**Background**

Vine and orchard growers lose crops on spring nights that fall to about -3 °C. Our dealers ask for a revolving hot-air blower that guards a plot unattended. There is no mains power in the field. Growers already buy propane in 33 kg cylinders (318 mm across, about 1,250 mm high, 70 kg full, W21.8 left-hand valve). We expect to sell 200 machines a year.

**Goals**

- Protect about one hectare with at least 1 kg/s of air at 60 to 90 °C, leaving at 65 m/s or more.
- Blow from 0.9 to 1.2 m above the soil, and pass each vine again after about nine minutes, slightly adjustable.
- Start by itself when frost comes, after waiting up to 14 days on its own supply.
- Run through an eight-hour frost night at -3 °C.
- Keep noise down, since houses often stand near.
- Let a dealer do all regular service in the field.

**Constraints**

- It stands on a Euro pallet (1200 x 800 x 144 mm) and travels by tractor fork. Ready to run, with gas and pallet, it weighs at most 750 kg.
- It passes an alley 1.7 m wide with loose parts taken off, stays under 1.8 m above the soil, and turns within a circle of 2.8 m.
- It is carried fully loaded, with vertical jolts of 2 g, and works on slopes up to 5°, also with only some of its cylinders aboard.
- It stands outdoors all season: IP23.
- Gas parts on the cylinder side hold 16 bar.
- Openings toward moving blades follow ISO 13857.
- Factory cost is at most €6,000, with no more than €10,000 for tooling.

# The design

### What the numbers ask for

Air at 80 °C weighs about 1.0 kg/m³. I plan for 1.2 kg/s. A round outlet with a 141 mm bore has 0.0156 m², so the jet leaves at 1.2 / 0.0156 = 77 m/s. A burner on 6.6 kg/h of propane gives 6.6 x 46.3 / 3.6 = 85 kW, which warms that air by 70 K. Fan work and engine heat add to this.

Two hundred machines a year and €10,000 for tooling rule out press tools and castings of my own. The machine becomes sawn tube and laser-cut, bent sheet round bought units.

### What turns, and where the gas rides

| Choice | Taken | Alternative | Why it loses |
|---|---|---|---|
| Rotation | Whole cabinet | Nozzle only, on the roof | The roof is 1,344 mm above the soil, so the outlet is over the 1.2 m limit; it also needs a hot swivel |
| Cylinders | Four, two on each long side | On the roof | 1,344 + 1,243 = 2,587 mm high |
| Number | Four | Six | 326 + 24 + 6 x 70 = 770 kg |
| Fan | Centrifugal, on the crankshaft | Single axial stage | The jet alone needs 3.0 kPa, near the limit of one stage at a tip speed of 90 m/s |
| Flame | Before the fan | In the outlet | Cold air passes the outlet at 34 m/s, the burner box at 8 m/s |

With everything on the cabinet, no gas line or cable crosses the turning joint. The price is that the drive moves about 560 kg.

### Fan and engine on one shaft

A propane V-twin gives 31.6 N m at 3,600 rpm. The fan should need 8.5 kW, or 22.5 N m (estimate, to be tested). Until the burner lights, air at -3 °C is 1.3 times as dense and asks 29 N m, too near the engine's limit for an estimate; if the cold test fails, the impeller must shrink. The 480 mm impeller has twelve backward blades and a tip speed of 90 m/s. It sits on the crankshaft with a key and an end bolt, so it needs no bearings or belt of its own.

Tabs and slots locate blades and discs for welding. The hub is bored after welding, square to the disc, and the wheel is then balanced. The scroll hangs on a disc centred on the engine's spigot. Its stand has slotted holes, so the scroll follows the engine.

### A flame in moving air

The gas leaves 23 ports of 2.5 mm at about 8 m/s. A stainless trough shelters the flame, and rows of holes let air in by steps. One cheek of the trough is fixed to the burner bar; the other slides as the trough grows. The burner box stands 45 mm off the scroll on spacers, to keep heat away from it.

### Creeping round in nine minutes

The jet pushes back with 1.2 x 77 = 92 N, 94 mm off the axis: 9 N m. Two full cylinders on one side, on a 5° slope, give 140 x 9.81 x 0.537 x sin 5° = 64 N m. The drive is rated for 200 N m; the rest is for cold grease, wind and the cabinet's own imbalance.

A 30 W motor with a 4000:1 worm gearbox drives a 19-tooth sprocket. It pulls itself along a chain round a fixed 114-tooth wheel. Each turn takes 4000 x 6 / 3000 = 8 minutes at full motor speed, and a lower voltage brings it to nine. At 200 N m the gearbox delivers 33 N m; the current limit of 1.8 A leaves the motor at most 0.069 N m, and 0.069 x 4000 = 276 N m covers that only from 12 % efficiency, to be measured cold. The worm locks itself, so there is no brake. A toothed slewing ring would do the same, but chain, laser-cut wheel and plain turntable serve the cost aim.

The current limit is meant to hold the cabinet to 300 N m, which is about 240 N at the nozzle's tip, moving at 16 mm/s. A stall lasting 3 s stops the machine, but the worm still holds; a button that reverses the motor, to free someone it has caught, must be worked out.

### Frame, base and cylinder holders

At 2 g, machine and cylinders (606 kg, with the base itself counted in) put 11.9 kN on the turntable, which is rated at 15 kN. The base's long rails each take two loads of 2.97 kN, 325 mm from the legs. That is 965 N m if the ends were free to turn. Tube 38.1 mm square with a 3.2 mm wall has 4.47 cm³ and would reach 216 MPa, too near the steel's 235 MPa. So the long rails are 50.8 mm high, with the same width and wall: 965 N m on 6.84 cm³ is 141 MPa, and the welded ends help.

The feet measure 188 x 124 mm; at 200 x 130 mm they would overhang the pallet by up to 6 mm. Weight alone would not keep the machine on its pallet over rough ground, so an M10 carriage bolt through each corner block holds a foot down. Its head is sunk into the bottom board, and nothing hangs in the fork's way.

A cylinder's axis stands 162 mm outside the frame. At 2 g its 1,373 N pulls only 1,373 x 162 / 926 = 240 N on the two upper bolts of its holder. Open-topped slots take the strap. The cup's front is 120 mm lower than its back, but a 70 kg cylinder must still be lifted 505 mm from the soil. That is no load for hands: a removable hoist arm on the frame must take it, and its seat and the tipping moment have to be worked out.

### An outlet that comes off

The nozzle ends 1,225 mm from the axis, beyond the cylinders, so the jet doesn't overheat them. For the alley it slides up out of its guides. Its plug stands in the way and must be pulled first, which stops the engine. The fan still coasts, so fixed bars stay over the opening: slots of 19.5 mm, about 190 mm from the blades, where ISO 13857 asks 120 mm. They leave 85 % of the mouth open.

### Materials and processes

| Pieces | Material | Process |
|---|---|---|
| Base and frame | S235 | Sawn, drilled, welded, galvanised |
| Engine bed, drive bracket, engine disc | S235 | Laser, brake, zinc plated |
| Scroll, impeller | S235 | Laser, rolled, welded; hub turned |
| Doors, roof, nozzle, holders | DC01 sheet | Laser, brake or rolls, powder coated |
| Burner box, inlet ring | DC01 sheet | Laser, brake or rolls, heat-resistant paint |
| Burner, gas pipes | Stainless 304 | Sawn, drilled, bent |
| Gas manifold | Brass C360 | Sawn, milled ports |
| Switch panels, heat shield | Aluminium 5052 | Laser; shield bent |
| Lining | Flame-retardant foam, 20 mm | Laser |

Tube gets drain holes for the zinc bath. Most threads in tube and thin sheet are rivet nuts, set after coating. Slots take up the welded frame's tolerance.

### Gas, wiring and bought units

Engine, turntable, gearmotor, chain, regulators, valves, silencer, locks and enclosures are bought. Four hoses run over the roof to the manifold. A filter and a first regulator follow. There the engine's valve branches off; a second regulator and two valves in series feed the burner. A second inlet on the turning axis can take a tank's swivel. The engine's gas hose hangs in a bow, to follow its shake.

The 30 Ah battery feeds everything at 12 V. Waiting draws 37 mA: 15 Ah / 0.037 A = 405 h, or 17 days to half charge.

### Building it and reaching into it

Four bolts are knocked up through the pallet, and the base is set over them and nutted down. Turntable and chain wheel come next, then the frame with its floor tray, the drive, and the engine on its bed. Impeller, scroll, exhaust and burner box follow, then gas train, battery and controls. Holders and covers close the cabinet; nozzle and cylinders go on last.

Two doors lift off their hooks. The side door, 372 mm wide, comes out between the holders and opens on the battery. A hatch gives access to the oil filler and one spark plug, and an oil hose drains through the floor. The acoustic screen lifts off two pins, and the grille behind it opens on the controls.

### Check against the brief

- One hectare; air flow, speed and temperature: to be tested.
- Outlet height: met, 1,054 mm in 900 to 1,200.
- Nine minutes a turn, adjustable: met by calculation; to be tested under load.
- Starting by itself: start board and air probe are there; to be tested on a frost night.
- Waiting 14 days: met by calculation, 17 days to half charge; the cold start after that is to be tested.
- Eight hours at -3 °C: **missed** on cylinders alone. They hold enough gas (8 h x 12 kg/h, the regulator's most, is 96 of 132 kg), but chill as they evaporate it; I estimate 4.5 h at full draw from full. A longer night needs fresh cylinders or a tank. Rather than add a vaporiser, I must lead a little of the fan's warm air along the cylinders, with a thermostat that shuts it off before they get too hot. The duct has to be worked out and eight hours tested; it may let out more noise.
- Mass: met, 326 + 280 + 24 = 630 of 750 kg.
- Alley: met, 1,467 of 1,700 mm over the strap ratchets, with the nozzle off and the cabinet square to the alley.
- Height: met, 1,626 of 1,800 mm. Turning circle: met, 2,463 of 2,800 mm.
- Pallet: met. The feet stay within its edges and are bolted through its corner blocks.
- 2 g jolts: to be tested. The base rails reach 141 of 235 MPa with the mass centred, and any offset adds to one side. The bearers, which carry the cylinders beyond the deck plate, are still to be worked out. The turntable's axial load is within its rating; its tilting moment is to be confirmed with the supplier.
- 5° slope: drive torque met by calculation, 64 + 9 = 73 of 200 N m; stability to be tested.
- ISO 13857: met at the outlet, with the nozzle off, and at the air inlet, whose 8 mm slots ask 20 mm and lie nearly 300 mm from the fan's eye.
- IP23 and 16 bar: to be tested.
- Noise: to be tested. The nozzle-side panel is the weak spot, since outlet, hatch and heat shield leave little room for foam.
- Service in the field: **missed** for the cylinders, which can't be changed safely until the hoist arm is worked out. Access to all else is provided; to be tried on the first machine.
- Cost: not costed; machine and tooling must be priced against €6,000 and €10,000. Sheet and tube without press tools, the chain drive, and a motor without encoder or brake serve it.

### Heavy cylinders, a short night and a drive that holds

The model that follows still lacks the hoist arm, the reversing button and the warmed cylinders. All three hold up its release: the first two because people could be hurt, the third because the cylinders get too cold before the night is over.

design.py (build123d, millimetres) builds the pieces and their assembly, and ends with product, the parts list, where each made piece names the folder of its shop programs. Its other words: bodies: what moves as one, the first standing still; joins: how the copies of a body hold; joints: a tree, each at 0 in the pose drawn; after: joints that move first; holds_by: the pair that keeps a setting, or hand, or load; lifts_off: kept on by its weight, or free to be pulled out; loose: taken away before the rest moves; stops: copies that meet at the end of a range; couples: gears, screws, belts and cables; cables: drawn only; order: each copy with the way it comes from, and how far; show: about six seconds of the product at work; comes_out: pulls right out; carries: the load of its use; yearly: how many are made in a year; spec: the ratings, loads, sizes and flows of such a product; drives: what moves each axis; tools: tool points with their payload. Part 1 of 5:

FILE: design.py
"""Revolving hot-air blower against night frost: a propane engine, fan and burner in a cabinet that creeps round on its base."""
import math

from build123d import *


# Sheet and plate gauges
SKIN, T15, T19, T23, T30, T34, T48, T64, T95, T190 = 1.21, 1.52, 1.9, 2.28, 3.04, 3.42, 4.76, 6.35, 9.53, 19.05
CLEAR = {3: 3.4, 4: 4.5, 5: 5.5, 6: 6.6, 8: 9, 10: 11}  # clearance holes, ISO 273
PITCH = {3: 0.5, 4: 0.7, 5: 0.8, 6: 1, 8: 1.25, 10: 1.5}
NUT_HOLE, NUT_FOLD = {4: 6, 6: 9, 8: 11}, 2.4  # a rivet nut carries each thread in tube or thin sheet
RIVET_NUTS = {4: (8.7, 4.5, 4.7, 8.5), 6: (11.2, 6.5, 7.2, 12), 8: (15.4, 8, 9, 15)}  # as set: length, that of its thread, the neck's bore, the fold behind the wall
GAS_THREAD, GAS_PITCH, GAS_CORE = 13.16, 1.337, 11.8  # G1/4 to ISO 1179; each stud end has a captive seal ring
SETTING = 6  # what a slot adds to its hole, to take up the welded frame's tolerance
SHIM, TAB_PLAY = T23, 0.2  # packing beside a carrier that spans the frame, its gauge picked at assembly; what a slot adds to its tab
TUBE_R, VENT, VENT_IN, BREATHER = 5, 10, 22, 4  # corners of box sections; drain holes for the zinc bath; vents for welding

# Pallet and base, along the base's own long side (u) and across it (v)
PALLET_L, PALLET_W, GROUND = 1200, 800, 144  # EUR size
PALLET_AT = (-40, 0)
BASE_TURN = -28
RAIL, RAIL_WALL, HEAVY_WALL, LONG_RAIL_H = 38.1, 2.5, 3.2, 50.8  # the base's long rails are higher: 141 MPa at 2 g
LEG_U, LEG_V, LEG_TOP, BASE_TOP = 466, 356, 300, 292
FOOT_L, FOOT_W, FOOT_V = 188, 124, 338  # flush with the pallet's edges
FOOT_BOLT, FOOT_BOLT_L, FOOT_BOLT_SUNK = (526, 350), 160, (26, 8)  # through the pallet's corner blocks; the recess for its head: diameter, depth
CROSS_U = 122
SEAT_OD, SEAT_ID = 410, 330

# Turntable and chain drive
TABLE_OD, TABLE_BODY, TABLE_RACE, TABLE_ID, TABLE_H, TABLE_FLANGE = 400, 342, 300, 220, 55, 8
TABLE_LOWER_PCD, TABLE_UPPER_PCD, TABLE_BOLTS = 375, 260, 8
WHEEL_ID, WHEEL_SPACER, WHEEL_HOLDS, TOOTH_RELIEF = 352, (19.05, 3.6, 18), 410, (2.6, 1.5)  # spacer: diameter, wall, length; relief: down the tooth, across it
CHAIN_GUARD_D, SKID_L, SKID_W, SKID_ALONG = 520, 160, 30, 188
SKID_FOOT, SKID_RISE, SKID_RAMP = 12, 3, 10  # its top lies 1.2 under the pins' ends, and 0.5 when the chain hangs on the teeth
CHAIN_PITCH, CHAIN_LINKS, ROLLER, CHAIN_H, CHAIN_PIN, TOOTH_TOP = 12.7, 134, 8.51, 11.8, (4.45, 17), 2.6  # ISO 606 08B-1
WHEEL_TEETH, SPROCKET_TEETH = 114, 19
DRIVE_Y = 378.83  # axes' distance for this chain
DRIVE_SHAFT, DRIVE_HOLES, DRIVE_Z = 25, 72, 373
DRIVE_BOLT_Y, DRIVE_SLIDE = (345, 410), 12
TABLE_Z = BASE_TOP + T190
CHAIN_GUARD_Z = TABLE_Z + TABLE_FLANGE
WHEEL_Z = CHAIN_GUARD_Z + T15 + WHEEL_SPACER[2]  # the chain runs inside the cabinet, just over its floor
CHAIN_Z = WHEEL_Z + T64 / 2
DECK_Z = TABLE_Z + TABLE_H

# Box frame
WIDTH, LENGTH, ROOF_Z = 750, 960, GROUND + 1200
POST, POST_Z, POST_WALL = 50.8, 364, 2.5
TOP_RAIL, MID_RAIL_Z = 44.45, 676
SIDE_X, END_Y = WIDTH / 2, LENGTH / 2
OPEN_X, OPEN_Y = SIDE_X - POST, END_Y - POST  # clear between the posts
RAIL_Z = DECK_Z + T95
RAIL_MID, RAIL_TOP = RAIL_Z + RAIL / 2, RAIL_Z + RAIL
TOP_MID, TOP_UNDER, TOP_IN = ROOF_Z - SKIN - TOP_RAIL / 2, ROOF_Z - SKIN - TOP_RAIL, SIDE_X - TOP_RAIL
BEARER_X, DECK_L = 170, 330
POST_HOLE, POST_HOLE_Z, RAIL_HOLE = 14, (385, 1275), 25
TRAY_Z, TRAY_X, TRAY_Y, TRAY_SCREW_X, TRAY_SCREW_Z = 326, 323, 475, (-300, -100, 100, 300), 362
TRAY_HOLE, TRAY_STRIP_H = 476, 25  # the hole passes over the chain wheel
DRAIN_AT, DRAIN_D, OIL_DRAIN_AT = (-235, -440), 20, (-250, 395)

# Covers
LINING = 20
DOOR_X, DOOR_TOP, DOOR_DEEP = 322, 1283, 21
NOZZLE_PANEL_Y, SIDE_DOOR_Y = 250, 186  # the side door comes out between two holders, with 5 to spare on each side
HOOK_L, HOOK_LEG, HOOK_PLAY, HOOK_X, HOOK_Y = 45, 12, 0.9, 290, 160
STOP_L, STOP_W, STOP_IN = 25, 8, 27  # beside the hooks, on the rail
SIDE_STOP, GRILLE_STOP, GRILLE_STOP_Z = (30, 35), (80, 80), 1085  # width and height of each
STAY_AT, STAY_W, STAY_REACH, STAY_Z = 100, 30, 115, (1240, 1268, 1306)  # foot, arm and tip; an unlocked door leans 5 degrees on its stay
HATCH_AT, HATCH, HATCH_LAP, HATCH_SCREW = (105, 1150), (130, 190), (18, 12), (74, 70)  # over oil filler, spark plug and terminals
HEAT_SHIELD_Y, HEAT_SHIELD_Z, HEAT_SHIELD_STEP, HEAT_SHIELD_GAP, HEAT_SHIELD_FOOT = (-170, 244), (425, 1030), (15, 900), 15, 22
DOOR_Z, GRILLE_Z = RAIL_TOP + T15, MID_RAIL_Z + POST + T15
LOCK_Z, LOCK_D, LOCK_FLAT, LOCK_L, LOCK_KNOB = 1242, 19, 16, 25, (32, 22)
KEEPER_W, KEEPER_H = 50, 33
LIP_Z, LIP_SCREW_X, LIP_SCREW_Y = 1285, 308, {-1: 225, 1: 170}  # nozzle side, door side
FILLER_SCREW_Z, ROOF_SCREWS, ROOF_SCREW_PITCH = 1250, 4, 195
PANEL_Z, PANEL_TOP, PANEL_SCREW_X, PANEL_SCREW_Z = 380, 712, (-280, -150, 150, 280), 696
STOP_AT, WARNING_AT, PROBE_AT, ISOLATOR_AT = (-230, 615), (-150, 615), (0, 615), (240, 615)  # x, z
SCREEN_X, SCREEN_OUT = 345, 240
SCREEN_Z = (ROOF_Z, 1298, 1160, 880, 820, 732)  # top, its bend, upper and lower knee, lip, foot of the cheeks
SCREEN_LIP, SCREEN_LAP, SCREEN_PIN, SCREEN_PIN_H, SCREEN_LIFT = 60, 40, 10, 15, 620
SCREEN_PINS = [(x, END_Y - TOP_RAIL / 2) for x in (-270, 270)]
HINGE_D, HINGE_HALF, HINGE_PIN, HINGE_PIN_L, HINGE_LEAVES, HINGE_Z, GRILLE_SWING = 12, 30, 7, 13, (-10, 20), (810, 1200), 166.6
HINGE_AT = (-DOOR_X - 1 - HINGE_D / 2, END_Y + HINGE_D / 2)
SLOT_W, SLOT_L = 8, 60

# Cylinders and their holders
CYLINDER_D, CYLINDER_H, DOME_H, VALVE_OUT, FOOT_SEAM = 318, 1157, 95, 52, 170
DATA_PLATE, DATA_PLATE_TURNS = (0.42, 0.85, 50, 3), (-90, -90, 170, -60)  # on the dome: from and to along its curve, angle and height; where it lies on each cylinder
HOLDER_Y, HOLDER_IN, HOLDER_BOLT = 365, 169, 46
HOLDER_X = SIDE_X + SKIN + T19 + HOLDER_IN
FACETS = (0, 45, 67.5, 90, 112.5, 135, 157.5, 180)  # each facet's turn from the back
CUP_Z, CUP_TOP, SEAM_Z, HOLDER_TOP = 379, 505, 625, 1445
EAR_TOP, EAR_KNEE, EAR_END, STRAP_SLOT_Z = 1402, 1386, 1340, 1324
HOLDER_EDGE, CUP_JOINT, SLANT_Z, STRAP_SLOT = 20, 8, 598, (16, -27)
LIFT_HOLE, LIFT_HOLE_Z = 25, 1414
SPLICE_SCREW_Z, SPLICE_ARM, SPLICE_SCREW_IN = 648, 42, 29
SLIT_W, SLIT_TOP, SLIT_FOOT, STRAP_SLOT_R = 4, 682, (28, 6), (12, 5)
CUP_FLOOR_UP, KEY_HOLE = 2, 12  # the key reaches the lower screws through the cup's front
CYLINDER_Z = CUP_Z + CUP_FLOOR_UP + T19
STRAP_W, STRAP_T, STRAP_Z, STRAP_TILT, RATCHET_Z = 50, 1.2, 1357, 4.2, 1346

# Fan; its pieces are drawn about the shaft, from the inside of the scroll's engine side
FAN_Y, FAN_Z, SCROLL_W = -26, 780, 135
SCROLL_TOP, SCROLL_RIGHT, SCROLL_BOTTOM, SCROLL_RADII, TONGUE_ANGLE, SCROLL_LIP = 374, 336, -312, (362, 320, 300), 127, 5
MOUTH_H, FLANGE_DEEP, FLANGE_SCREW_Y, FLANGE_SCREW_Z = 200, 44.45, 90, (-82, 0, 82)
MOUTH_Y, MOUTH_Z = FAN_Y - SCROLL_W / 2, FAN_Z + SCROLL_TOP - MOUTH_H / 2
FLANGE_X = -SIDE_X + SKIN
MOUTH_X = FLANGE_X + FLANGE_DEEP + T30
FLANGE_BACK_SCREW = (88, 55)
DISC_D, DISC_PCD, DISC_BOLTS, SCROLL_HOLE = 564, 526, 8, 490
IMPELLER_D, IMPELLER_Y, BLADE_W, BLADES, EYE_D, INLET_D = 480, -8, 60, 12, 248, 240
BLADE_ROOT, BLADE_LEG, BLADE_ANGLES, BLADE_R = 135, 66, (-52, -60), 500  # 126 MPa in a blade at 3600 rpm
BLADE_TAB, BLADE_TAB_IN, BALANCE_PCD, BALANCE_HOLE = 16, 16, 450, 5
WRAP_TAB, WRAP_TAB_X, SPIGOT_D = 30, (-295, -60), 50
CRANK_D, CRANK_L, CRANK_KEY, KEY_L = 25.4, 70, 6.35, 50  # SAE 1 inch shaft, 1/4 key, 3/8-24 end
HUB_D, HUB_COLLAR, HUB_Y, HUB_L, HUB_KEYWAY, HUB_EDGE = 50, 62, -2, 72, 15.6, 0.5
HUB_BORE = CRANK_D + 0.02  # bored after welding, square to the disc: 0.02 to 0.045 clear on a shaft of 25.375 to 25.4
HUB_WASHER = (44, 10.2, T95)  # outside, hole, thickness: it bridges the bore, and stays flat under its bolt
END_THREAD, END_PITCH, HUB_BOLT_L = 9.525, 1.058, 31.75  # the hub's flange bolt, 3/8-24 x 1 1/4, is tightened to 60 N m
PULLER_PCD, PULLER_THREAD, PULLER_DEEP, PULLER_DRILLED = 38, 6, 12, 17  # two threads for a puller, under the washer
INLET_Y = FAN_Y - SCROLL_W - T30
STAND_X, STAND_TOP, STAND_BOLT_X, STAND_BOLT_Z, STAND_FOOT_Y, STAND_L = 148, 598, 105, (530, 578), (-215, -335), 195
SCROLL_COVER, SCROLL_COVER_AT = (80, 54, 8), (-271, 328)  # width, height and corner; x and z
SENSOR_X, SENSOR_Y, SENSOR_STUD = (-290, -250), (-35, -100), 10
HANGER_Y, HANGER_W, HANGER_SCREW, HANGER_SCREW_Z = -140, 60, 17, 1280

# Engine, bed, exhaust and battery
ENGINE_Y, CRANK_HEIGHT, ENGINE_PCD = FAN_Y + 2 * T30, 130, 127
ENGINE_FEET = [(x, y) for x in (-100, 100) for y in (65, 165)]
BED_TOP, BED_X, BED_Y, BED_TOE = FAN_Z - CRANK_HEIGHT, 196, (-14, 290), 153
BED_BOLT_Y, BED_ACCESS, BED_WEB_Y, BED_ARCH = (10, 268), 22, (28, 166), ((160, -40), (118, 145))
PORT = (-195, 62, 160)  # exhaust flange, from the crankshaft
PORT_BOLTS, GASKET_T = 26, 1.5
EXHAUST_D, EXHAUST_WALL, EXHAUST_R = 28.575, 2, 43
SILENCER_X, SILENCER_Y, SILENCER_L, SILENCER_W, SILENCER_Z, SILENCER_TOP = -282, 115, 250, 116, 430, 685
TAIL_Z, TAIL_Y, TAIL_OUT, TAIL_NOTCH = 485, -90, (-385, 352), (-146, -70, 334)  # it blows sideways between two holders, clear of the pallet
SILENCER_BOLT_Y, SILENCER_BOLT_Z, SILENCER_SLOT_Z = 270, (480, 610), (520, 570)
BATTERY, BATTERY_POCKET = (130, 195, 160), (138, 203)  # BCI group U1, at most 132 x 197
BATTERY_PAD = (80, 12, 6)  # squeezed to 4 or 3 on each side of the case
BATTERY_AT, CLAMP_BOLT, CLAMP_SLIDE = (BED_X + BATTERY_POCKET[0] / 2, 92, 446), (15, 24), 12  # in line with the side door

# Burner
BOX_GAP, BOX_X, BOX_DEEP, BOX_TOP, BOX_KNEE, BOX_BOTTOM, BOX_FLOOR_X = 45, 290, 206, 1183, 815, 630, 130
SPACER_D, SPACER_WALL, BURNER_CORNER = 12.7, 2.5, 3
BOX_Y = INLET_Y - BOX_GAP - T19  # where the box's wall begins
BOX_MID = BOX_Y - BOX_DEEP / 2
BOX_STAY, BOX_EAR = (308, 1000), 12
BOX_BOLTS = [(s * x, z) for s in (-1, 1) for x, z in (BOX_STAY, (255, 720), (180, 630))]
LID_SCREW_Y, LID_SCREW_Z, GUARD_X, GUARD_Y, GUARD_H, GUARD_SCREW = 75, 1168, 195, 78, 70, (150, 90)
BURNER_Z, BURNER_BAR, BURNER_EAR = 1075, 25.4, 40
RISER_X, RISER_D, RISER_TOP = -222, 19.05, 1190
JET_THREAD, JET_PITCH, JET_BORE, JET_HEAD = 8, 1, 2.7, 6  # the jet meters 6.6 kg/h at 0.4 bar, for air at 80 C
FLAME_PORTS, FLAME_PITCH, FLAME_PORT = 23, 15, 2.5  # the gas leaves them at 8 m/s, and one lights the next
SHIELD_X, SHIELD_FLARE, SHIELD_WING, SHIELD_RIDGE = 180, 25, 150, 15.2
SHIELD_LIFT, SHIELD_PLAY = 2, 0.6  # the shield stands free over the bar, fast at the flame rod's end only; hot, it slides 2.1 at the other
AIR_ROWS = ((36, 3, 1), (50, 4, 1), (68, 5, 1), (92, 6, 2), (122, 10, 2))  # down the wing, diameter, ports to a hole; they thin the gas to 20, 8.5, 4.4, 3.3 and 1.9 per cent
ELECTRODE_ON = ((-37.5, 59), (142.5, 80))  # spark and flame rod: x, and down the wing; between the air holes, where the mixture burns
ELECTRODE_WIRE, ELECTRODE_BODY, ELECTRODE_SCREW, SPARK_GAP = 3, (8, 76), 18, 3.5
ELECTRODE_CLEAR = 3  # all round a ceramic in the wing, which moves 1.6 there when hot
ELECTRODE_AT = [(x, BURNER_Z + BURNER_BAR / 2 + SHIELD_LIFT - down * math.cos(math.radians(SHIELD_FLARE))) for x, down in ELECTRODE_ON]
IGNITER_X, IGNITER_SCREW = -225, 34  # under the crossbar, in the cold air
AIR_SWITCH_AT, AIR_SWITCH_SCREW, AIR_TAP = (-120, 1135), 34, 6  # in the cold air above the burner; it feels the drop across the burner, 1 mbar at full flow
AIR_NIPPLE_AT, AIR_NIPPLE_L, AIR_BARB = (-240, 900), 14, (17, -39, 16)  # the other tap, and where its hose meets the switch

# Nozzle
NOZZLE_D, NOZZLE_TIP, NOZZLE_SEAM, NOZZLE_NECK, NOZZLE_LAP = 146, -1225, -968, -685, 8
TIP_CUT, TIP_LAP = 42, 15
SLIDE_W, SLIDE_H, SLIDE_PLAY, GUIDE_W, GUIDE_LAP, MOUTH_CORNER = 162, 250, 0.5, 204, 7, 9
OUTLET_SLOTS, OUTLET_BAR = (6, 2), 3.6  # slots of 19.5 guard the open outlet: ISO 13857 asks 120 to the blades, which lie 190 behind
SLIDE_X = -SIDE_X - T30 - (T48 - T34) / 2
SLIDE_EAR, SLIDE_EAR_Z = 92, (137, 149)  # the ears don't enter the guides, so the nozzle goes in one way up
SOCKET_AT, PLUG_OUT = (-7, 1220), 40  # y, z; its plug stands over the slide plate's corner, and must be pulled before the nozzle lifts

# Gas train
PIPE_D, PIPE_WALL, PIPE_R, PIPE_GRIP = 12.7, 1.2, 30, 12
CROSSBAR, CROSSBAR_Y, CROSSBAR_TOP, CROSSBAR_SCREW = 31.75, -50, 1321, 32
CROSSBAR_SECTION = (2, 4)  # wall, corner
INLET_AT, TANK_AT, BULKHEAD_Z = (295, -115), (0, 0), 1255
MANIFOLD, MANIFOLD_L, MANIFOLD_Z = 44.45, 50, 1376
SPOT_D, SPOT_DEEP = 32, 1  # each port's seal ring lies on a spot face, Ra 3.2, cut in one set-up with its thread
MANIFOLD_SEAT = MANIFOLD_Z - MANIFOLD / 2 + SPOT_DEEP
SHELF_Y, SHELF_Z, SHELF_SCREW_Y = 335, (1292, 1338), (360, 384)
GAS_Y, GAS_Z = 375, 1150
REGULATOR_X, REGULATOR_L, REGULATOR_R, REGULATOR_SCREW, APRON_X = (185, 15), 90, 35, 20, (-40, 235)
STUB, PORT_DEEP, BORE, FITTING, SWIVEL = 12, 13, 8, 26, 8  # G1/4 fittings; a swivel nut seats a stud at any angle
VALVE_L, TEE_TOP, DEMAND_UP = 50, 18, 40
HOSE_D, HOSE_GRIP, HOSE_TAIL = 14, 10, 30  # the thread that a hose's union nut takes, and how far its ferrule stands out from the stud
TEE_X, BURNER_VALVE_X = sum(REGULATOR_X) / 2, [REGULATOR_X[1] - REGULATOR_L / 2 - k * VALVE_L for k in range(2)]  # two safety valves in series
ELBOW_OUT = FITTING / 2 + SWIVEL
OUTLET_X, CARRIER_X = BURNER_VALVE_X[1] - VALVE_L - ELBOW_OUT, TOP_IN - SHIM
DEMAND_Z = GAS_Z + TEE_TOP + VALVE_L + DEMAND_UP
RUN_X, RUN_Z, CLIP_Y, CLIP_OUT, CLIP_SCREW_Z = -330, 1256, (190, -230), PIPE_D / 2, 1272
CLIP_T, P_CLIP_D, P_CLIP_BAND, P_CLIP_LEGS, P_CLIP_REACH = 1.6, 10, 2.3, 1.8, 13
TAB_X = RUN_X - CLIP_OUT - T64
BULKHEAD, BULKHEAD_THREAD, BULKHEAD_TOP = 28, 20, 1305
INLET_PLATE_Z = CROSSBAR_TOP - CROSSBAR - T64

# Control boxes: x and z of the middle, width, height, depth
MAIN_BOX, SPEED_BOX, START_BOX = (-212, 952, 145, 230, 97), (-250, 1145, 80, 120, 90), (170, 918, 120, 165, 97)
BOX_WALL, BOX_CORNER, BOX_POST, PANEL_T = 3, 7.5, 8, T30
BRACKET_Y, BRACKET_SCREW_Y, BRACKET_SCREW_Z = 335, 443, (815, 1015)
BOX_BACK = BRACKET_Y + T30
MAIN_BOARD, SPEED_BOARD, START_BOARD, BOARD_T, BOARD_R, BOARD_HOLE, BOARD_HOLE_IN = (120, 180), (64, 88), (96, 100), 1.6, 2, 3.2, 5
MAIN_LAMPS, MAIN_BUTTON = [(-45, 78), (45, 78)], (0, 78)
MAIN_TOGGLES = [(-45, y) for y in (30, -10, -50, -90)]
MAIN_GLANDS, SPEED_GLANDS, START_GLANDS = [(x, z) for z in (32, 68) for x in (-36, 0, 36)], [(-15, 70), (15, 70)], [(-30, 52), (0, 52), (30, 52), (30, 26)]
SPEED_SWITCH, SPEED_BUTTON, SWITCH_PLATE = (0, 20), (0, -30), (48, 0.9, 5)  # the plate: side, floor, rim
RECEIVER, RECEIVER_Y, SIDE_SCREW_IN = (60, 48, 16), 405, 6
DISPLAY_AT, DISPLAY_HOLES, RESET_AT, KNOBS = (0, 42), (75, 31), (22, -5), [(-24, -50), (24, -50)]
KNOB_LIFT, KNOB_SCREW_Z, SHAFT_FLAT = 4, 10, 1.5  # a grub screw bears on the flat of the switch's shaft
KNOB_TICKS = ((-40, -10, 20, 50), (-40, -10, 20, 50, 80))
HORN_AT, CONTROLLER_AT, STRIP_AT = (262, 780), (-240, 1145), (-225, 1072)  # x, z
EAR_SCREW, EAR_T, SOCKET_L = 56, 3.2, 12
STRIP_WAYS, STRIP_PITCH = 16, 6
# The plugs on the boards
MAIN_ROWS = dict(zip(("ENGINE", "STARTER", "BURNER", "THROTTLE", "JOG", "HORN"), range(74, -32, -21)))
MAIN_PLUGS = {"battery": (-36, -80), "start box": (20, -84), "stop loop": (53, -64), "power button": (53, -53), "thermostats": (53, -42), "oil pressure": (53, MAIN_ROWS["JOG"]), "lamps": (18, 85),
              "stator": (53, 42.5), "stall": (53, -20.5), "gas output": (-52, -52),
              **{name.lower() + " switch": (53, y) for name, y in MAIN_ROWS.items() if name != "JOG"}, **{name.lower() + " output": (-52, y) for name, y in MAIN_ROWS.items()}}
SPEED_PLUGS = {"supply": (-12, -36), "motor": (12, -36), "speed switch": (12, 38), "jog button": (-12, 38)}
START_PLUGS = {"relay board": (-22, -44), "outlet probe": (2, -44), "air probe": (28, -44), "receiver": (14, -44), "display": (-12, 44), "reset button": (20, 44), "selectors": (42, 20)}

X, Y, Z = (1, 0, 0), (0, 1, 0), (0, 0, 1)
BACK_X, BACK_Y, DOWN = (-1, 0, 0), (0, -1, 0), (0, 0, -1)
UP = (Align.CENTER, Align.CENTER, Align.MIN)
SIDES = (-1, 1)
CORNERS = [(a, b) for a in SIDES for b in SIDES]


# ---------------------------------------------------------------- Features that many pieces share
def seat(at, up, x=None):
    """The place whose z points along up."""
    return Plane(origin=at, x_dir=x, z_dir=up).location


def way_of(place, way=Z):
    return (place * Pos(way)).position - place.position


def heading(degrees, length=1):
    return Vector(math.cos(math.radians(degrees)), math.sin(math.radians(degrees))) * length


def circle_of(diameter, count):
    """A bolt circle that straddles both axes."""
    return [tuple(heading((k + 0.5) * 360 / count, diameter / 2))[:2] for k in range(count)]


def drill(d, points, way=Z, depth=20):
    """Holes along way, each reaching half the depth to either side of its point."""
    with Locations(*[seat(p, way) for p in points]):
        Cylinder(d / 2, depth, mode=Mode.SUBTRACT)


def rod(d, start, way, length, mode=Mode.ADD):
    with Locations(seat(start, way)):
        Cylinder(d / 2, length, align=UP, mode=mode)


def hexagon(flats, start, way, length, mode=Mode.ADD):
    with BuildSketch(Plane(origin=start, z_dir=way)) as outline:
        RegularPolygon(flats / 2, 6, major_radius=False)
    extrude(outline.sketch, length, dir=way, mode=mode)


def block(xs, ys, zs, mode=Mode.ADD):
    with Locations(tuple(sum(span) / 2 for span in (xs, ys, zs))):
        Box(*[abs(b - a) for a, b in (xs, ys, zs)], mode=mode)


def rounded(w, h, r, at=(0, 0)):
    with BuildSketch() as outline:
        with Locations(at):
            RectangleRounded(w, h, r)
    return outline.sketch


def figure(points, r=0):
    with BuildSketch() as outline:
        with BuildLine():
            Polyline(*points, close=True)
        make_face()
        if r:
            fillet(outline.vertices(), r)
    return outline.sketch


def both_sides(half):
    return half + [(-x, z) for x, z in half[::-1]]


def bent_line(points, radii, side):
    """Straights and arcs along the points, shifted to the left by side."""
    points = [Vector(p) for p in points]
    ways = [(b - a).normalized() for a, b in zip(points, points[1:])]
    lefts = [Vector(-w.Y, w.X) for w in ways]
    first = last = points[0] + lefts[0] * side
    for k, r in enumerate(radii):
        turn = math.atan2(ways[k].cross(ways[k + 1]).Z, ways[k].dot(ways[k + 1]))
        reach, hand = r * math.tan(abs(turn) / 2), math.copysign(1, turn)
        start, end = points[k + 1] - ways[k] * reach, points[k + 1] + ways[k + 1] * reach
        between = (lefts[k] + lefts[k + 1]).normalized()
        Line(last, start + lefts[k] * side)
        last = end + lefts[k + 1] * side
        ThreePointArc(start + lefts[k] * side, start + lefts[k] * hand * r + between * (side - hand * r), last)
    Line(last, points[-1] + lefts[-1] * side)
    return first, points[-1] + lefts[-1] * side


def folded(points, t, radii=None):
    """A bent sheet seen along its bends: the metal lies left of the way through the points; inside radii are t unless given."""
    ways = [Vector(b) - Vector(a) for a, b in zip(points, points[1:])]
    radii = [r + t * (a.cross(b).Z > 0) for r, a, b in zip(radii or [t] * len(ways), ways, ways[1:])]
    with BuildSketch() as section:
        with BuildLine():
            for ends in zip(bent_line(points, radii, 0), bent_line(points, radii, t)):
                Line(*ends)
        make_face()
    return section.sketch


def along_x(section, xs, mode=Mode.ADD):
    """Extrudes a section drawn in y and z."""
    extrude(Plane.YZ.offset(xs[0]) * section, xs[1] - xs[0], dir=X, mode=mode)


def along_y(section, ys, mode=Mode.ADD):
    """Extrudes a section drawn in x and z."""
    extrude(Plane.XZ.offset(-ys[0]) * section, ys[1] - ys[0], dir=Y, mode=mode)


def along_z(section, zs, mode=Mode.ADD):
    extrude(Plane.XY.offset(zs[0]) * section, zs[1] - zs[0], dir=Z, mode=mode)


def box_section(w, h, wall, r=TUBE_R):
    with BuildSketch() as section:
        RectangleRounded(w, h, r)
        RectangleRounded(w - 2 * wall, h - 2 * wall, r - wall, mode=Mode.SUBTRACT)
    return section.sketch


def annulus(outer, inner):
    with BuildSketch() as section:
        Circle(outer / 2)
        Circle(inner / 2, mode=Mode.SUBTRACT)
    return section.sketch


def slots(length, width, points, turn=0):
    with BuildSketch() as pattern:
        with Locations(*points):
            SlotOverall(length, width, rotation=turn)
    return pattern.sketch


def turned(points, mode=Mode.ADD):
    """Revolves a half section, given in radius and z."""
    revolve(Plane.XZ * figure(points), Axis.Z, mode=mode)


def pipe(points, d, wall, r):
    """A tube bent along the points, with one centre-line radius."""
    with BuildPart() as tube:
        with BuildLine() as path:
            FilletPolyline(*points, radius=r)
        with BuildSketch(Plane(origin=points[0], z_dir=Vector(points[1]) - Vector(points[0]))):
            add(annulus(d, d - 2 * wall))
        sweep(path=path.line)
    return tube.part


def even(count, pitch):
    """Evenly spaced values about zero."""
    return [(k - (count - 1) / 2) * pitch for k in range(count)]


def keyed_socket(place):
    """A sealed socket on a bought unit, with the rib that keys its plug."""
    with Locations(place):
        Box(16, 9, SOCKET_L, align=UP)
        with Locations((0, 5, 0)):
            Box(4, 2, SOCKET_L, align=UP)


# ---------------------------------------------------------------- Base
FOOT_BOLTS = [(a * FOOT_BOLT[0], b * FOOT_BOLT[1]) for a, b in CORNERS]


def make_pallet():
    board, plank, chock = 22, 100, 145
    rows, chocks = even(3, (PALLET_W - plank) / 2), even(3, (PALLET_L - chock) / 2)
    with BuildPart() as pallet:
        with Locations(*[(0, y, 0) for y in rows]):
            Box(PALLET_L, plank, board, align=UP)
        with Locations(*[(x, y, board) for x in chocks for y in rows]):
            Box(chock, plank, GROUND - 3 * board, align=UP)
        with Locations(*[(x, 0, GROUND - 2 * board) for x in chocks]):
            Box(chock, PALLET_W, board, align=UP)
        with Locations(*[(0, y, GROUND - board) for y in even(7, (PALLET_W - plank) / 6)]):
            Box(PALLET_L, plank, board, align=UP)
        bolts = [(u - PALLET_AT[0], v - PALLET_AT[1], 0) for u, v in FOOT_BOLTS]
        drill(CLEAR[10], bolts, depth=3 * GROUND)
        drill(FOOT_BOLT_SUNK[0], bolts, depth=2 * FOOT_BOLT_SUNK[1])
    return pallet.part


def make_foot():
    with BuildPart() as foot:
        along_z(rounded(FOOT_L, FOOT_W, 12), (-T64 / 2, T64 / 2))  # two of the four are welded on upside down
        drill(VENT, [(0, LEG_V - FOOT_V, 0)])  # drains the leg
        drill(CLEAR[10], [(FOOT_BOLT[0] - LEG_U, FOOT_BOLT[1] - FOOT_V, 0)])
    return foot.part


def make_leg():
    with BuildPart() as leg:
        along_z(box_section(RAIL, RAIL, HEAVY_WALL), (0, LEG_TOP - GROUND - T64))
    return leg.part


def rail(length, w, h, wall):
    """A box section along x, vented below at both ends."""
    along_x(box_section(w, h, wall), (-length / 2, length / 2))
    drill(VENT, [(s * (length / 2 - VENT_IN), 0, -h / 2) for s in SIDES], depth=10)


def make_base_long_rail():
    with BuildPart() as tube:
        rail(2 * LEG_U - RAIL, RAIL, LONG_RAIL_H, HEAVY_WALL)
    return tube.part


def make_base_cross_rail():
    with BuildPart() as tube:
        rail(2 * LEG_V - RAIL, RAIL, RAIL, HEAVY_WALL)
    return tube.part


def make_seat_plate():
    with BuildPart() as plate:
        along_z(annulus(SEAT_OD, SEAT_ID), (0, T190))
        drill(10, circle_of(TABLE_LOWER_PCD, TABLE_BOLTS), depth=2 * T190)
    return plate.part


# ---------------------------------------------------------------- Turntable and its drive
def pitch_radius(teeth):
    return CHAIN_PITCH / 2 / math.sin(math.pi / teeth)


CHAIN_SLOPE = math.degrees(math.asin((pitch_radius(WHEEL_TEETH) - pitch_radius(SPROCKET_TEETH)) / DRIVE_Y))
CHAIN_RUN = DRIVE_Y * math.cos(math.radians(CHAIN_SLOPE)) / CHAIN_PITCH  # a free run, in pitches
SPROCKET_TURN = 180 - CHAIN_SLOPE - (math.ceil(CHAIN_RUN) - CHAIN_RUN) * 360 / SPROCKET_TEETH


def toothed(teeth, turn=0):
    """Chain teeth to ISO 606, with a gap at the angle turn."""
    bed, flank, pitch = 0.505 * ROLLER + 0.1, 0.12 * ROLLER * (teeth + 2), pitch_radius(teeth)
    half = 70 - 45 / teeth
    end = Vector(pitch, 0) + heading(180 - half, bed)
    centre = Vector(pitch, 0) + heading(180 - half, bed + flank)
    on, tip = [centre + heading(-half + math.degrees(s / flank), flank) for s in (2.5, 5)]
    with BuildSketch() as gap:
        with BuildLine():
            ThreePointArc(end, (pitch - bed, 0), (end.X, -end.Y))
            ThreePointArc((end.X, -end.Y), (on.X, -on.Y), (tip.X, -tip.Y))
            Polyline((tip.X, -tip.Y), (pitch + 5, -tip.Y), (pitch + 5, tip.Y), tip)
            ThreePointArc(tip, on, end)
        make_face()
    with BuildSketch() as wheel:
        Circle(pitch + TOOTH_TOP)
        with PolarLocations(0, teeth, turn):
            add(gap.sketch, mode=Mode.SUBTRACT)
    return wheel.sketch


WHEEL_R = pitch_radius(WHEEL_TEETH) + TOOTH_TOP
TABLE_HOLES = circle_of(TABLE_LOWER_PCD, TABLE_BOLTS)


def wheel_blank():
    with BuildPart() as wheel:
        along_z(toothed(WHEEL_TEETH, 180 - CHAIN_SLOPE - BASE_TURN), (0, T64))
        drill(WHEEL_ID, [(0, 0, 0)])
        drill(CLEAR[10], TABLE_HOLES)
        drill(CLEAR[6], circle_of(WHEEL_HOLDS, 4))  # hold it on the mill
    return wheel.part


def make_chain_wheel():
    down, across = TOOTH_RELIEF
    with BuildPart() as wheel:
        add(wheel_blank())
        for face, way in ((0, 1), (T64, -1)):  # the teeth are pointed from both sides, to find the chain
            turned([(WHEEL_R - 2 * down, face - way * across), (WHEEL_R + down, face + way * 2 * across), (WHEEL_R + down, face - way * across)], Mode.SUBTRACT)
    return wheel.part


def make_chain_guard():
    """Laps under the floor tray's hole, too closely for a finger."""
    with BuildPart() as guard:
        along_z(annulus(CHAIN_GUARD_D, WHEEL_ID), (0, T15))
        drill(CLEAR[10], TABLE_HOLES)
    return guard.part


def make_wheel_spacer():
    d, wall, length = WHEEL_SPACER
    with BuildPart() as spacer:
        along_z(annulus(d, d - 2 * wall), (0, length))
    return spacer.part


def make_chain_skid():
    """Carries a free run of the chain where it sags; a ramp at each end leads the pins' ends on."""
    heel = SKID_L / 2 - SKID_FOOT
    half = [(heel - SKID_RISE / math.tan(math.radians(SKID_RAMP)), SKID_RISE), (heel, 0), (SKID_L / 2, 0)]
    with BuildPart() as skid:
        along_y(folded(both_sides(half[::-1])[::-1], T15), (-SKID_W / 2, SKID_W / 2))
    return skid.part


def make_turntable_lower_ring():
    race, ball, top = TABLE_RACE / 2, 7, TABLE_H - 9
    with BuildPart() as ring:
        turned([(race + 0.2, 0), (TABLE_OD / 2, 0), (TABLE_OD / 2, TABLE_FLANGE), (TABLE_BODY / 2, TABLE_FLANGE), (TABLE_BODY / 2, top), (race + 0.2, top),
                (race + 0.2, 28 + ball), (race + 0.2 + ball, 28), (race + 0.2, 28 - ball)])
        drill(CLEAR[10], TABLE_HOLES)
        hexagon(9, (race + ball, 0, 0), DOWN, 4)  # grease nipple, reached from under the base
        rod(6.5, (race + ball, 0, 0), DOWN, 12)
    return ring.part


def make_turntable_upper_ring():
    race, ball, lip = TABLE_RACE / 2, 7, TABLE_H - 8
    with BuildPart() as ring:  # the row of balls is drawn as one ridge
        turned([(TABLE_ID / 2, 12), (race, 12), (race, 28 - ball), (race + ball, 28), (race, 28 + ball), (race, lip), (TABLE_BODY / 2 + 1, lip), (TABLE_BODY / 2 + 1, lip - 5),
                (TABLE_BODY / 2 + 4, lip - 5), (TABLE_BODY / 2 + 4, TABLE_H), (TABLE_ID / 2, TABLE_H)])
        drill(10, [(x, y, TABLE_H) for x, y in circle_of(TABLE_UPPER_PCD, TABLE_BOLTS)], depth=50)
    return ring.part


def chain_pins():
    """Each pin's place: out along one run, round the sprocket, back along the other and round the wheel."""
    big, small, a = pitch_radius(WHEEL_TEETH), pitch_radius(SPROCKET_TEETH), CHAIN_SLOPE
    wrap, drive, pins = SPROCKET_TEETH * (0.5 - a / 180), Vector(0, DRIVE_Y), []
    for s in range(CHAIN_LINKS):
        if s < CHAIN_RUN:
            pins.append(heading(180 - a, big) + heading(90 - a, s * CHAIN_PITCH))
        elif s < CHAIN_RUN + wrap:
            pins.append(drive + heading(180 - a - (s - CHAIN_RUN) * 360 / SPROCKET_TEETH, small))
        elif s < 2 * CHAIN_RUN + wrap:
            pins.append(drive + heading(a, small) + heading(a - 90, (s - CHAIN_RUN - wrap) * CHAIN_PITCH))
        else:
            pins.append(heading(a - (s - 2 * CHAIN_RUN - wrap) * 360 / WHEEL_TEETH, big))
    return pins


def make_chain():
    between, inner, outer, plate = 7.75, 11.3, 14.5, 10.4
    with BuildPart() as inner_link:
        for s in SIDES:
            along_z(slots(CHAIN_PITCH + CHAIN_H, CHAIN_H, [(0, 0)]), (s * between / 2, s * inner / 2))
        with Locations(*[(s * CHAIN_PITCH / 2, 0) for s in SIDES]):
            Cylinder(ROLLER / 2, between)
            Cylinder(CHAIN_PIN[0] / 2, CHAIN_PIN[1])
    with BuildPart() as outer_plate:
        along_z(slots(CHAIN_PITCH + plate, plate, [(0, 0)]), (inner / 2, outer / 2))
    pins = chain_pins()
    links = [Location((p + q) / 2, (0, 0, math.degrees(math.atan2(q.Y - p.Y, q.X - p.X)))) for p, q in zip(pins, pins[1:] + pins[:1])]
    with BuildPart() as chain:
        with Locations(*links[::2]):
            add(inner_link.part)
        with Locations(*[link * Rot(turn, 0, 0) for link in links[1::2] for turn in (0, 180)]):
            add(outer_plate.part)
    return chain.part


def make_sprocket():
    tooth, hub, length = 7.2, 60, 28
    with BuildPart() as sprocket:
        along_z(toothed(SPROCKET_TEETH), (-tooth / 2, tooth / 2))
        rod(hub, (0, 0, tooth / 2), Z, length - tooth)
        drill(DRIVE_SHAFT, [(0, 0, 0)], depth=3 * length)
        block((0, 15.8), (-4, 4), (-length, length), Mode.SUBTRACT)  # keyway, DIN 6885
        rod(6, (0, 0, 14), X, hub, Mode.SUBTRACT)
    return sprocket.part


def make_gearbox():
    with BuildPart() as gearbox:
        along_z(rounded(100, 100, 14), (0, 72))
        rod(58, (0, 0, 72), Z, 6)
        along_z(rounded(62, 70, 8, (-8, 0)), (72, 138))  # the first worm stage
        rod(68, (23, 0, 106), X, 8)
        rod(DRIVE_SHAFT + 0.05, (0, 0, 0), Z, 50, Mode.SUBTRACT)
        drill(8, [(a * DRIVE_HOLES / 2, b * DRIVE_HOLES / 2, 0) for a, b in CORNERS], depth=36)
    return gearbox.part


def make_rotation_motor():
    with BuildPart() as motor:
        rod(63, (31, 0, 106), X, 105)
        chamfer(motor.edges().sort_by(Axis.X)[-1], 4)
        rod(22, (136, 0, 106), X, 6)
        keyed_socket(seat((115, 0, 135), Z))
    return motor.part


def key_outline(length, width):
    return slots(length, width, [(0, 0)], 90)


def make_drive_shaft():
    end = CHAIN_Z - 4 - DRIVE_Z
    with BuildPart() as shaft:
        rod(DRIVE_SHAFT - 0.02, (0, 0, end), Z, 49.9 - end)
        chamfer(shaft.edges().sort_by(Axis.Z)[0], 1)
        along_x(Pos(0, end + 16) * key_outline(20, 8), (8.5, 20), Mode.SUBTRACT)
    return shaft.part


def make_drive_key():
    with BuildPart() as key:
        along_x(key_outline(20, 8), (8.5, 15.5))
    return key.part


def make_drive_bracket():
    """Hangs between the bearers by its flanges."""
    high, toe = RAIL_TOP - DRIVE_Z, BEARER_X + 16
    with BuildPart() as bracket:
        along_y(folded([(-toe, high), (-STAND_X, high), (-STAND_X, -T30), (STAND_X, -T30), (STAND_X, high), (toe, high)], T30), (-58, 54))
        drill(40, [(0, 0, 0)])
        drill(CLEAR[8], [(a * DRIVE_HOLES / 2, b * DRIVE_HOLES / 2, 0) for a, b in CORNERS])
        along_z(slots(CLEAR[8] + DRIVE_SLIDE, CLEAR[8], [(s * BEARER_X, y - DRIVE_Y) for s in SIDES for y in DRIVE_BOLT_Y], 90), (high, high + T30), Mode.SUBTRACT)  # to tension the chain
    return bracket.part


# ---------------------------------------------------------------- Box frame; a rail lies along x with its outer face toward +y
def post():
    along_z(box_section(POST, POST, POST_WALL), (0, ROOF_Z - T30 - POST_Z))
    drill(POST_HOLE, [(0, 0, z - POST_Z) for z in POST_HOLE_Z], X, 2 * POST)
    drill(NUT_HOLE[6], [(POST / 2, 0, FILLER_SCREW_Z - POST_Z)], X)


def make_front_post():
    with BuildPart() as tube:
        post()
    return tube.part


def rear_post(side):
    with BuildPart() as tube:
        post()
        drill(NUT_HOLE[6], [(-POST / 2, side * (BRACKET_SCREW_Y - END_Y + POST / 2), z - POST_Z) for z in BRACKET_SCREW_Z], X)
    return tube.part


def make_left_rear_post():
    return rear_post(-1)


def make_right_rear_post():
    return rear_post(1)


def make_post_cap():
    with BuildPart() as cap:
        along_z(rounded(POST, POST, TUBE_R), (0, T30))
    return cap.part


HOLDER_BOLT_Y = [a * HOLDER_Y + b * HOLDER_BOLT for a, b in CORNERS]


def make_front_bottom_rail():
    with BuildPart() as tube:
        rail(2 * OPEN_X, RAIL, RAIL, RAIL_WALL)
    return tube.part


def make_rear_bottom_rail():
    with BuildPart() as tube:
        rail(2 * OPEN_X, RAIL, RAIL, RAIL_WALL)
        drill(NUT_HOLE[6], [(x, RAIL / 2, 0) for x in PANEL_SCREW_X], Y)
    return tube.part


def make_side_bottom_rail():
    with BuildPart() as tube:
        along_x(box_section(RAIL, RAIL, RAIL_WALL), (-OPEN_Y, OPEN_Y))
        drill(VENT, [(s * (OPEN_Y - 2 * VENT_IN), 0, -RAIL / 2) for s in SIDES], depth=10)
        drill(NUT_HOLE[8], [(y, RAIL / 2, 0) for y in HOLDER_BOLT_Y], Y)
        drill(RAIL_HOLE, [(s * HOLDER_Y, RAIL / 2, 0) for s in SIDES], Y)  # lets the zinc run out
    return tube.part


def make_middle_rail():
    with BuildPart() as tube:
        rail(2 * OPEN_X, RAIL, POST, RAIL_WALL)
        drill(NUT_HOLE[6], [(x, RAIL / 2, PANEL_SCREW_Z - MID_RAIL_Z - POST / 2) for x in PANEL_SCREW_X], Y)
    return tube.part


def make_rear_top_rail():
    with BuildPart() as tube:
        rail(2 * OPEN_X, TOP_RAIL, TOP_RAIL, RAIL_WALL)
        drill(NUT_HOLE[6], [(x, 0, TOP_RAIL / 2) for x, _ in SCREEN_PINS])
        drill(NUT_HOLE[6], [(s * LIP_SCREW_X, TOP_RAIL / 2, 0) for s in SIDES], Y)
    return tube.part


ROOF_HOLES = [(x, TOP_RAIL / 2 - END_Y) for x in even(ROOF_SCREWS, ROOF_SCREW_PITCH)]


def make_front_top_rail():
    with BuildPart() as tube:
        rail(2 * OPEN_X, TOP_RAIL, TOP_RAIL, RAIL_WALL)
        drill(NUT_HOLE[6], [(x, 0, TOP_RAIL / 2) for x, _ in ROOF_HOLES])
        drill(NUT_HOLE[6], [(s * LIP_SCREW_X, TOP_RAIL / 2, 0) for s in SIDES], Y)
    return tube.part


def side_top_rail(side):
    with BuildPart() as tube:
        along_x(box_section(TOP_RAIL, TOP_RAIL, RAIL_WALL), (-OPEN_Y, OPEN_Y))
        drill(VENT, [(s * (OPEN_Y - 2 * VENT_IN), 0, -TOP_RAIL / 2) for s in SIDES], depth=10)
        drill(NUT_HOLE[8], [(y, TOP_RAIL / 2, 0) for y in HOLDER_BOLT_Y], Y)
        drill(NUT_HOLE[6], [(s * LIP_SCREW_Y[side], TOP_RAIL / 2, 0) for s in SIDES], Y)
        drill(NUT_HOLE[6], [(-side * y, -TOP_RAIL / 2, 0) for y in (*SHELF_SCREW_Y, *[CROSSBAR_Y + s * CROSSBAR_SCREW for s in SIDES])], Y)
    return tube.part


def make_left_top_rail():
    return side_top_rail(-1)


def make_right_top_rail():
    return side_top_rail(1)


def make_bearer():
    with BuildPart() as tube:
        rail(LENGTH - 2 * RAIL, RAIL, RAIL, HEAVY_WALL)
        drill(NUT_HOLE[8], [(y, 0, RAIL / 2) for y in STAND_FOOT_Y + BED_BOLT_Y + DRIVE_BOLT_Y])
    return tube.part


def make_deck_plate():
    with BuildPart() as plate:
        along_z(rounded(2 * BEARER_X + 16, DECK_L, 10), (0, T95))
        drill(TABLE_ID - 20, [(0, 0, 0)])
        drill(CLEAR[10], circle_of(TABLE_UPPER_PCD, TABLE_BOLTS))
    return plate.part


def make_tray_strip():
    with BuildPart() as strip:
        block((-TRAY_X + 6, TRAY_X - 6), (-T64, 0), (-TRAY_STRIP_H, 0))
        drill(6, [(x, 0, TRAY_SCREW_Z - RAIL_Z) for x in TRAY_SCREW_X], Y)
    return strip.part


def make_keeper():
    with BuildPart() as keeper:
        along_y(figure([(-KEEPER_W / 2, 0), (KEEPER_W / 2, 0), (KEEPER_W / 2 - 6, -KEEPER_H), (6 - KEEPER_W / 2, -KEEPER_H)]), (0, T30))
    return keeper.part


def make_side_stop():  # hangs from the top rail beside the side door
    with BuildPart() as stop:
        block((-SIDE_STOP[0] / 2, SIDE_STOP[0] / 2), (-T30 / 2, T30 / 2), (-SIDE_STOP[1], 0))
        fillet(stop.edges().filter_by(Axis.Y).group_by(Axis.Z)[0], 6)
    return stop.part


def make_grille_stop():
    """Reaches from the post toward -x, behind the grille's free edge."""
    with BuildPart() as stop:
        block((-GRILLE_STOP[0], 0), (-T30, 0), (-GRILLE_STOP[1] / 2, GRILLE_STOP[1] / 2))
        fillet(stop.edges().filter_by(Axis.Y).group_by(Axis.X)[0], 8)
    return stop.part


def make_clip_tab():
    with BuildPart() as tab:
        block((0, T64), (-12, 12), (RUN_Z - 10 - TOP_UNDER, 0))
        fillet(tab.edges().filter_by(Axis.X).group_by(Axis.Z)[0], 8)
        drill(5, [(0, 0, CLIP_SCREW_Z - TOP_UNDER)], X)
    return tab.part


def make_hanger_tab():
    with BuildPart() as tab:
        block((0, T64), (-HANGER_W / 2, HANGER_W / 2), (HANGER_SCREW_Z - 12 - TOP_UNDER, 0))
        fillet(tab.edges().filter_by(Axis.X).group_by(Axis.Z)[0], 8)
        drill(6, [(0, s * HANGER_SCREW, HANGER_SCREW_Z - TOP_UNDER) for s in SIDES], X)
    return tab.part


def make_floor_tray():
    rim = RAIL_Z - 1 - TRAY_Z
    with BuildPart() as tray:
        along_x(folded([(-TRAY_Y, rim), (-TRAY_Y, 0), (TRAY_Y, 0), (TRAY_Y, rim)], T15), (2 * T15 - TRAY_X, TRAY_X - 2 * T15))
        along_y(folded([(-TRAY_X, rim), (-TRAY_X, 0), (TRAY_X, 0), (TRAY_X, rim)], T15), (2 * T15 - TRAY_Y, TRAY_Y - 2 * T15))
        drill(TRAY_HOLE, [(0, 0, 0)])
        along_x(rounded(TAIL_NOTCH[1] - TAIL_NOTCH[0], 2 * rim, 12, (sum(TAIL_NOTCH[:2]) / 2, TAIL_NOTCH[2] - TRAY_Z + rim)), (-TRAY_X, T15 - TRAY_X), Mode.SUBTRACT)
        drill(DRAIN_D, [DRAIN_AT])
        drill(16.3, [OIL_DRAIN_AT])
        drill(CLEAR[6], [(x, s * TRAY_Y, TRAY_SCREW_Z - TRAY_Z) for x in TRAY_SCREW_X for s in SIDES], Y)
    return tray.part


def make_drain_spout():
    r = DRAIN_D / 2
    with BuildPart() as spout:
        turned([(r - 3, T15 + 2), (r + 0.5, T15 + 2), (r + 2, T15), (r, T15), (r, 0), (r + 5, 0), (r + 5, -6), (5, -20), (3, -20), (r - 3, -4)])
    return spout.part


OIL_DRAIN_L = 34


def make_oil_drain():
    """The stud for the hose points up into the cabinet, and the cap down."""
    with BuildPart() as union:
        rod(16, (0, 0, 0), DOWN, 14)
        rod(13, (0, 0, 0), DOWN, OIL_DRAIN_L - STUB)
        stub((0, 0, STUB - OIL_DRAIN_L), DOWN)
        hexagon(22, (0, 0, 0), Z, 5)
        hexagon(19, (0, 0, 6), Z, 10)
        rod(16, (0, 0, 0), Z, 6)
        rod(8, (0, 0, 10), DOWN, 10 + OIL_DRAIN_L, Mode.SUBTRACT)
    return union.part

# ---------------------------------------------------------------- Covers; a door stands on z = 0 with its face on y = 0, looking toward -y
def door_pan(half, high):
    along_z(folded([(-half, DOOR_DEEP), (-half, 0), (half, 0), (half, DOOR_DEEP)], SKIN), (2 * SKIN, high - 2 * SKIN))
    along_x(folded([(DOOR_DEEP, high), (0, high), (0, 0), (DOOR_DEEP, 0)], SKIN), (2 * SKIN - half, half - 2 * SKIN))


def lock_hole(z):
    with BuildSketch() as hole:
        with Locations((0, z)):
            Circle(LOCK_D / 2 + 0.15)
            Rectangle(LOCK_FLAT + 0.3, 2 * LOCK_D, mode=Mode.INTERSECT)
    along_y(hole.sketch, (0, SKIN), Mode.SUBTRACT)


def make_front_door():
    with BuildPart() as door:
        door_pan(DOOR_X, DOOR_TOP - DOOR_Z)
        lock_hole(LOCK_Z - DOOR_Z)
    return door.part


def make_side_door():
    with BuildPart() as door:
        door_pan(SIDE_DOOR_Y, DOOR_TOP - DOOR_Z)
        lock_hole(LOCK_Z - DOOR_Z)
    return door.part


FLANGE_SCREWS = [(s * FLANGE_SCREW_Y, z) for s in SIDES for z in FLANGE_SCREW_Z]


# In the nozzle panel's x and z
HATCH_MID = (-HATCH_AT[0], HATCH_AT[1] - DOOR_Z)
HATCH_SCREWS = [(HATCH_MID[0] + a * HATCH_SCREW[0], HATCH_MID[1] + b * HATCH_SCREW[1]) for a, b in CORNERS]
HEAT_SHIELD_SCREWS = [(inward * 9 - y, z - DOOR_Z) for y, inward, top in zip(HEAT_SHIELD_Y, (-1, 1), (HEAT_SHIELD_STEP[1], HEAT_SHIELD_Z[1])) for z in (HEAT_SHIELD_Z[0] + 40, top - 40)]


def make_nozzle_panel():
    with BuildPart() as door:
        door_pan(NOZZLE_PANEL_Y, DOOR_TOP - DOOR_Z)
        along_y(rounded(SCROLL_W + SETTING, MOUTH_H + SETTING, 3, (-MOUTH_Y, MOUTH_Z - DOOR_Z)), (0, SKIN), Mode.SUBTRACT)
        drill(CLEAR[6] + SETTING, [(y - MOUTH_Y, 0, MOUTH_Z + z - DOOR_Z) for y, z in FLANGE_SCREWS], Y)
        drill(16.3, [(-SOCKET_AT[0], 0, SOCKET_AT[1] - DOOR_Z)], Y)
        along_y(rounded(*HATCH, 10, HATCH_MID), (0, SKIN), Mode.SUBTRACT)
        drill(NUT_HOLE[4], [(x, 0, z) for x, z in HATCH_SCREWS], Y)
        drill(CLEAR[4], [(x, 0, z) for x, z in HEAT_SHIELD_SCREWS], Y)
    return door.part


def make_hatch():
    with BuildPart() as cover:
        along_y(rounded(*[size + 2 * lap for size, lap in zip(HATCH, HATCH_LAP)], 8, HATCH_MID), (-SKIN, 0))
        drill(CLEAR[4], [(x, 0, z) for x, z in HATCH_SCREWS], Y)
    return cover.part


def make_heat_shield():
    """Stands off the nozzle panel beside silencer and pipes; the air rises behind it."""
    rear, front, out = -HEAT_SHIELD_Y[1], -HEAT_SHIELD_Y[0], SKIN + HEAT_SHIELD_GAP
    line = [(rear, SKIN), (rear + HEAT_SHIELD_FOOT, SKIN), (rear + HEAT_SHIELD_FOOT, out), (front - HEAT_SHIELD_FOOT, out), (front - HEAT_SHIELD_FOOT, SKIN), (front, SKIN)]
    with BuildPart() as shield:
        along_z(folded(line, SKIN), [z - DOOR_Z for z in HEAT_SHIELD_Z])
        block((-HEAT_SHIELD_STEP[0], front), (0, 2 * out), (HEAT_SHIELD_STEP[1] - DOOR_Z, DOOR_TOP), Mode.SUBTRACT)  # under the outlet flange
        drill(NUT_HOLE[4], [(x, 0, z) for x, z in HEAT_SHIELD_SCREWS], Y)
    return shield.part


def make_grille():
    with BuildPart() as door:
        door_pan(DOOR_X, DOOR_TOP - GRILLE_Z)
        lock_hole(LOCK_Z - GRILLE_Z)
        along_y(slots(2 * SLOT_L, SLOT_W, [(x, 255 + z) for x in even(4, 2 * SLOT_L + 22) for z in even(28, 2 * SLOT_W)]), (0, SKIN), Mode.SUBTRACT)
    return door.part


def hinge_half(leaf, way):
    """About the pin, from the joint between the halves; the leaf lies on the face that it is welded to."""
    rod(HINGE_D, (0, 0, 0), way, HINGE_HALF)
    block((leaf / 10, leaf), (-HINGE_D / 2, 3 - HINGE_D / 2), (way[2], way[2] * HINGE_HALF))


def make_hinge_pin():  # its pin is masked in the zinc bath
    with BuildPart() as half:
        hinge_half(HINGE_LEAVES[0], DOWN)
        rod(HINGE_PIN - 0.1, (0, 0, 0), Z, HINGE_PIN_L)
        chamfer(half.edges().sort_by(Axis.Z)[-1], 1)
    return half.part


def make_hinge_socket():
    with BuildPart() as half:
        hinge_half(HINGE_LEAVES[1], Z)
        rod(HINGE_PIN, (0, 0, 0), Z, HINGE_PIN_L + 2, Mode.SUBTRACT)
    return half.part


def make_door_hook():
    near, far = -HOOK_PLAY, RAIL + HOOK_PLAY
    with BuildPart() as hook:
        along_x(folded([(near, -HOOK_LEG), (near, -T15), (far, -T15), (far, -HOOK_LEG)], T15), (-HOOK_L / 2, HOOK_L / 2))
    return hook.part


def make_door_stop():  # keeps a door from sliding along its rail
    with BuildPart() as stop:
        along_z(rounded(STOP_L, STOP_W, 2), (0, T48))
    return stop.part


def make_door_stay():  # catches behind the top rail when the door is unlocked
    foot, arm, tip = [z - DOOR_Z for z in STAY_Z]
    with BuildPart() as stay:
        along_x(folded([(STAY_REACH, tip), (STAY_REACH, arm), (SKIN, arm), (SKIN, foot)], T19), (STAY_AT - STAY_W / 2, STAY_AT + STAY_W / 2))
    return stay.part


def door_mat(half):
    block((4 - half, half - 4), (SKIN, SKIN + LINING), (4, DOOR_TOP - DOOR_Z - 4))


def locked_mat(half):
    with BuildPart() as mat:
        door_mat(half)
        drill(44, [(0, 0, LOCK_Z - DOOR_Z)], Y, 60)
        block((STAY_AT - STAY_W / 2 - 5, STAY_AT + STAY_W / 2 + 5), (0, 2 * LINING), (STAY_Z[0] - 5 - DOOR_Z, DOOR_TOP), Mode.SUBTRACT)
    return mat.part


def make_front_lining():
    return locked_mat(DOOR_X)


def make_side_lining():
    return locked_mat(SIDE_DOOR_Y)


def make_nozzle_lining():
    """What is left round heat shield, outlet flange, socket and hatch."""
    through, flange = (0, 2 * LINING), SCROLL_W / 2 + RAIL + 3
    with BuildPart() as mat:
        door_mat(NOZZLE_PANEL_Y)
        block((-NOZZLE_PANEL_Y, -MOUTH_Y + flange), through, (0, HEAT_SHIELD_Z[1] + 10 - DOOR_Z), Mode.SUBTRACT)
        block((-MOUTH_Y - flange - HATCH[0], -MOUTH_Y + flange), through, (0, MOUTH_Z + MOUTH_H / 2 + RAIL + 16 - DOOR_Z), Mode.SUBTRACT)
        block((HATCH_MID[0] - HATCH_SCREW[0] - 7, -SOCKET_AT[0] + 17), through, (0, HATCH_MID[1] + HATCH[1] / 2 + 3), Mode.SUBTRACT)
    return mat.part


def make_hatch_lining():
    with BuildPart() as mat:
        along_y(rounded(HATCH[0] - 6, HATCH[1] - 6, 8, HATCH_MID), (0, LINING))
    return mat.part


def corner_panel(door):
    """Closes the side behind a holder, up to the door; drawn from the holder's middle, the post toward +y."""
    inner, outer = door + 2 - HOLDER_Y, END_Y - TUBE_R - HOLDER_Y
    with BuildPart() as panel:
        along_x(rounded(outer - inner, ROOF_Z - 2 - RAIL_Z, 3, ((inner + outer) / 2, (ROOF_Z - 2 - RAIL_Z) / 2)), (-SKIN / 2, SKIN / 2))
        along_x(slots(CLEAR[8] + SETTING, CLEAR[8] + 1, [(s * HOLDER_BOLT, z - RAIL_Z) for s in SIDES for z in (RAIL_MID, TOP_MID)], 90), (-SKIN, SKIN), Mode.SUBTRACT)
        drill(CLEAR[6], [(0, END_Y - POST / 2 - HOLDER_Y, FILLER_SCREW_Z - RAIL_Z)], X)
    return panel.part


def make_corner_panel():
    return corner_panel(NOZZLE_PANEL_Y)


def make_wide_corner_panel():
    return corner_panel(SIDE_DOOR_Y)


def corner_mat(door):
    with BuildPart() as mat:
        Box(LINING, OPEN_Y - door - 10, TOP_UNDER - RAIL_TOP - 6)
    return mat.part


def make_corner_lining():
    return corner_mat(NOZZLE_PANEL_Y)


def make_wide_corner_lining():
    return corner_mat(SIDE_DOOR_Y)
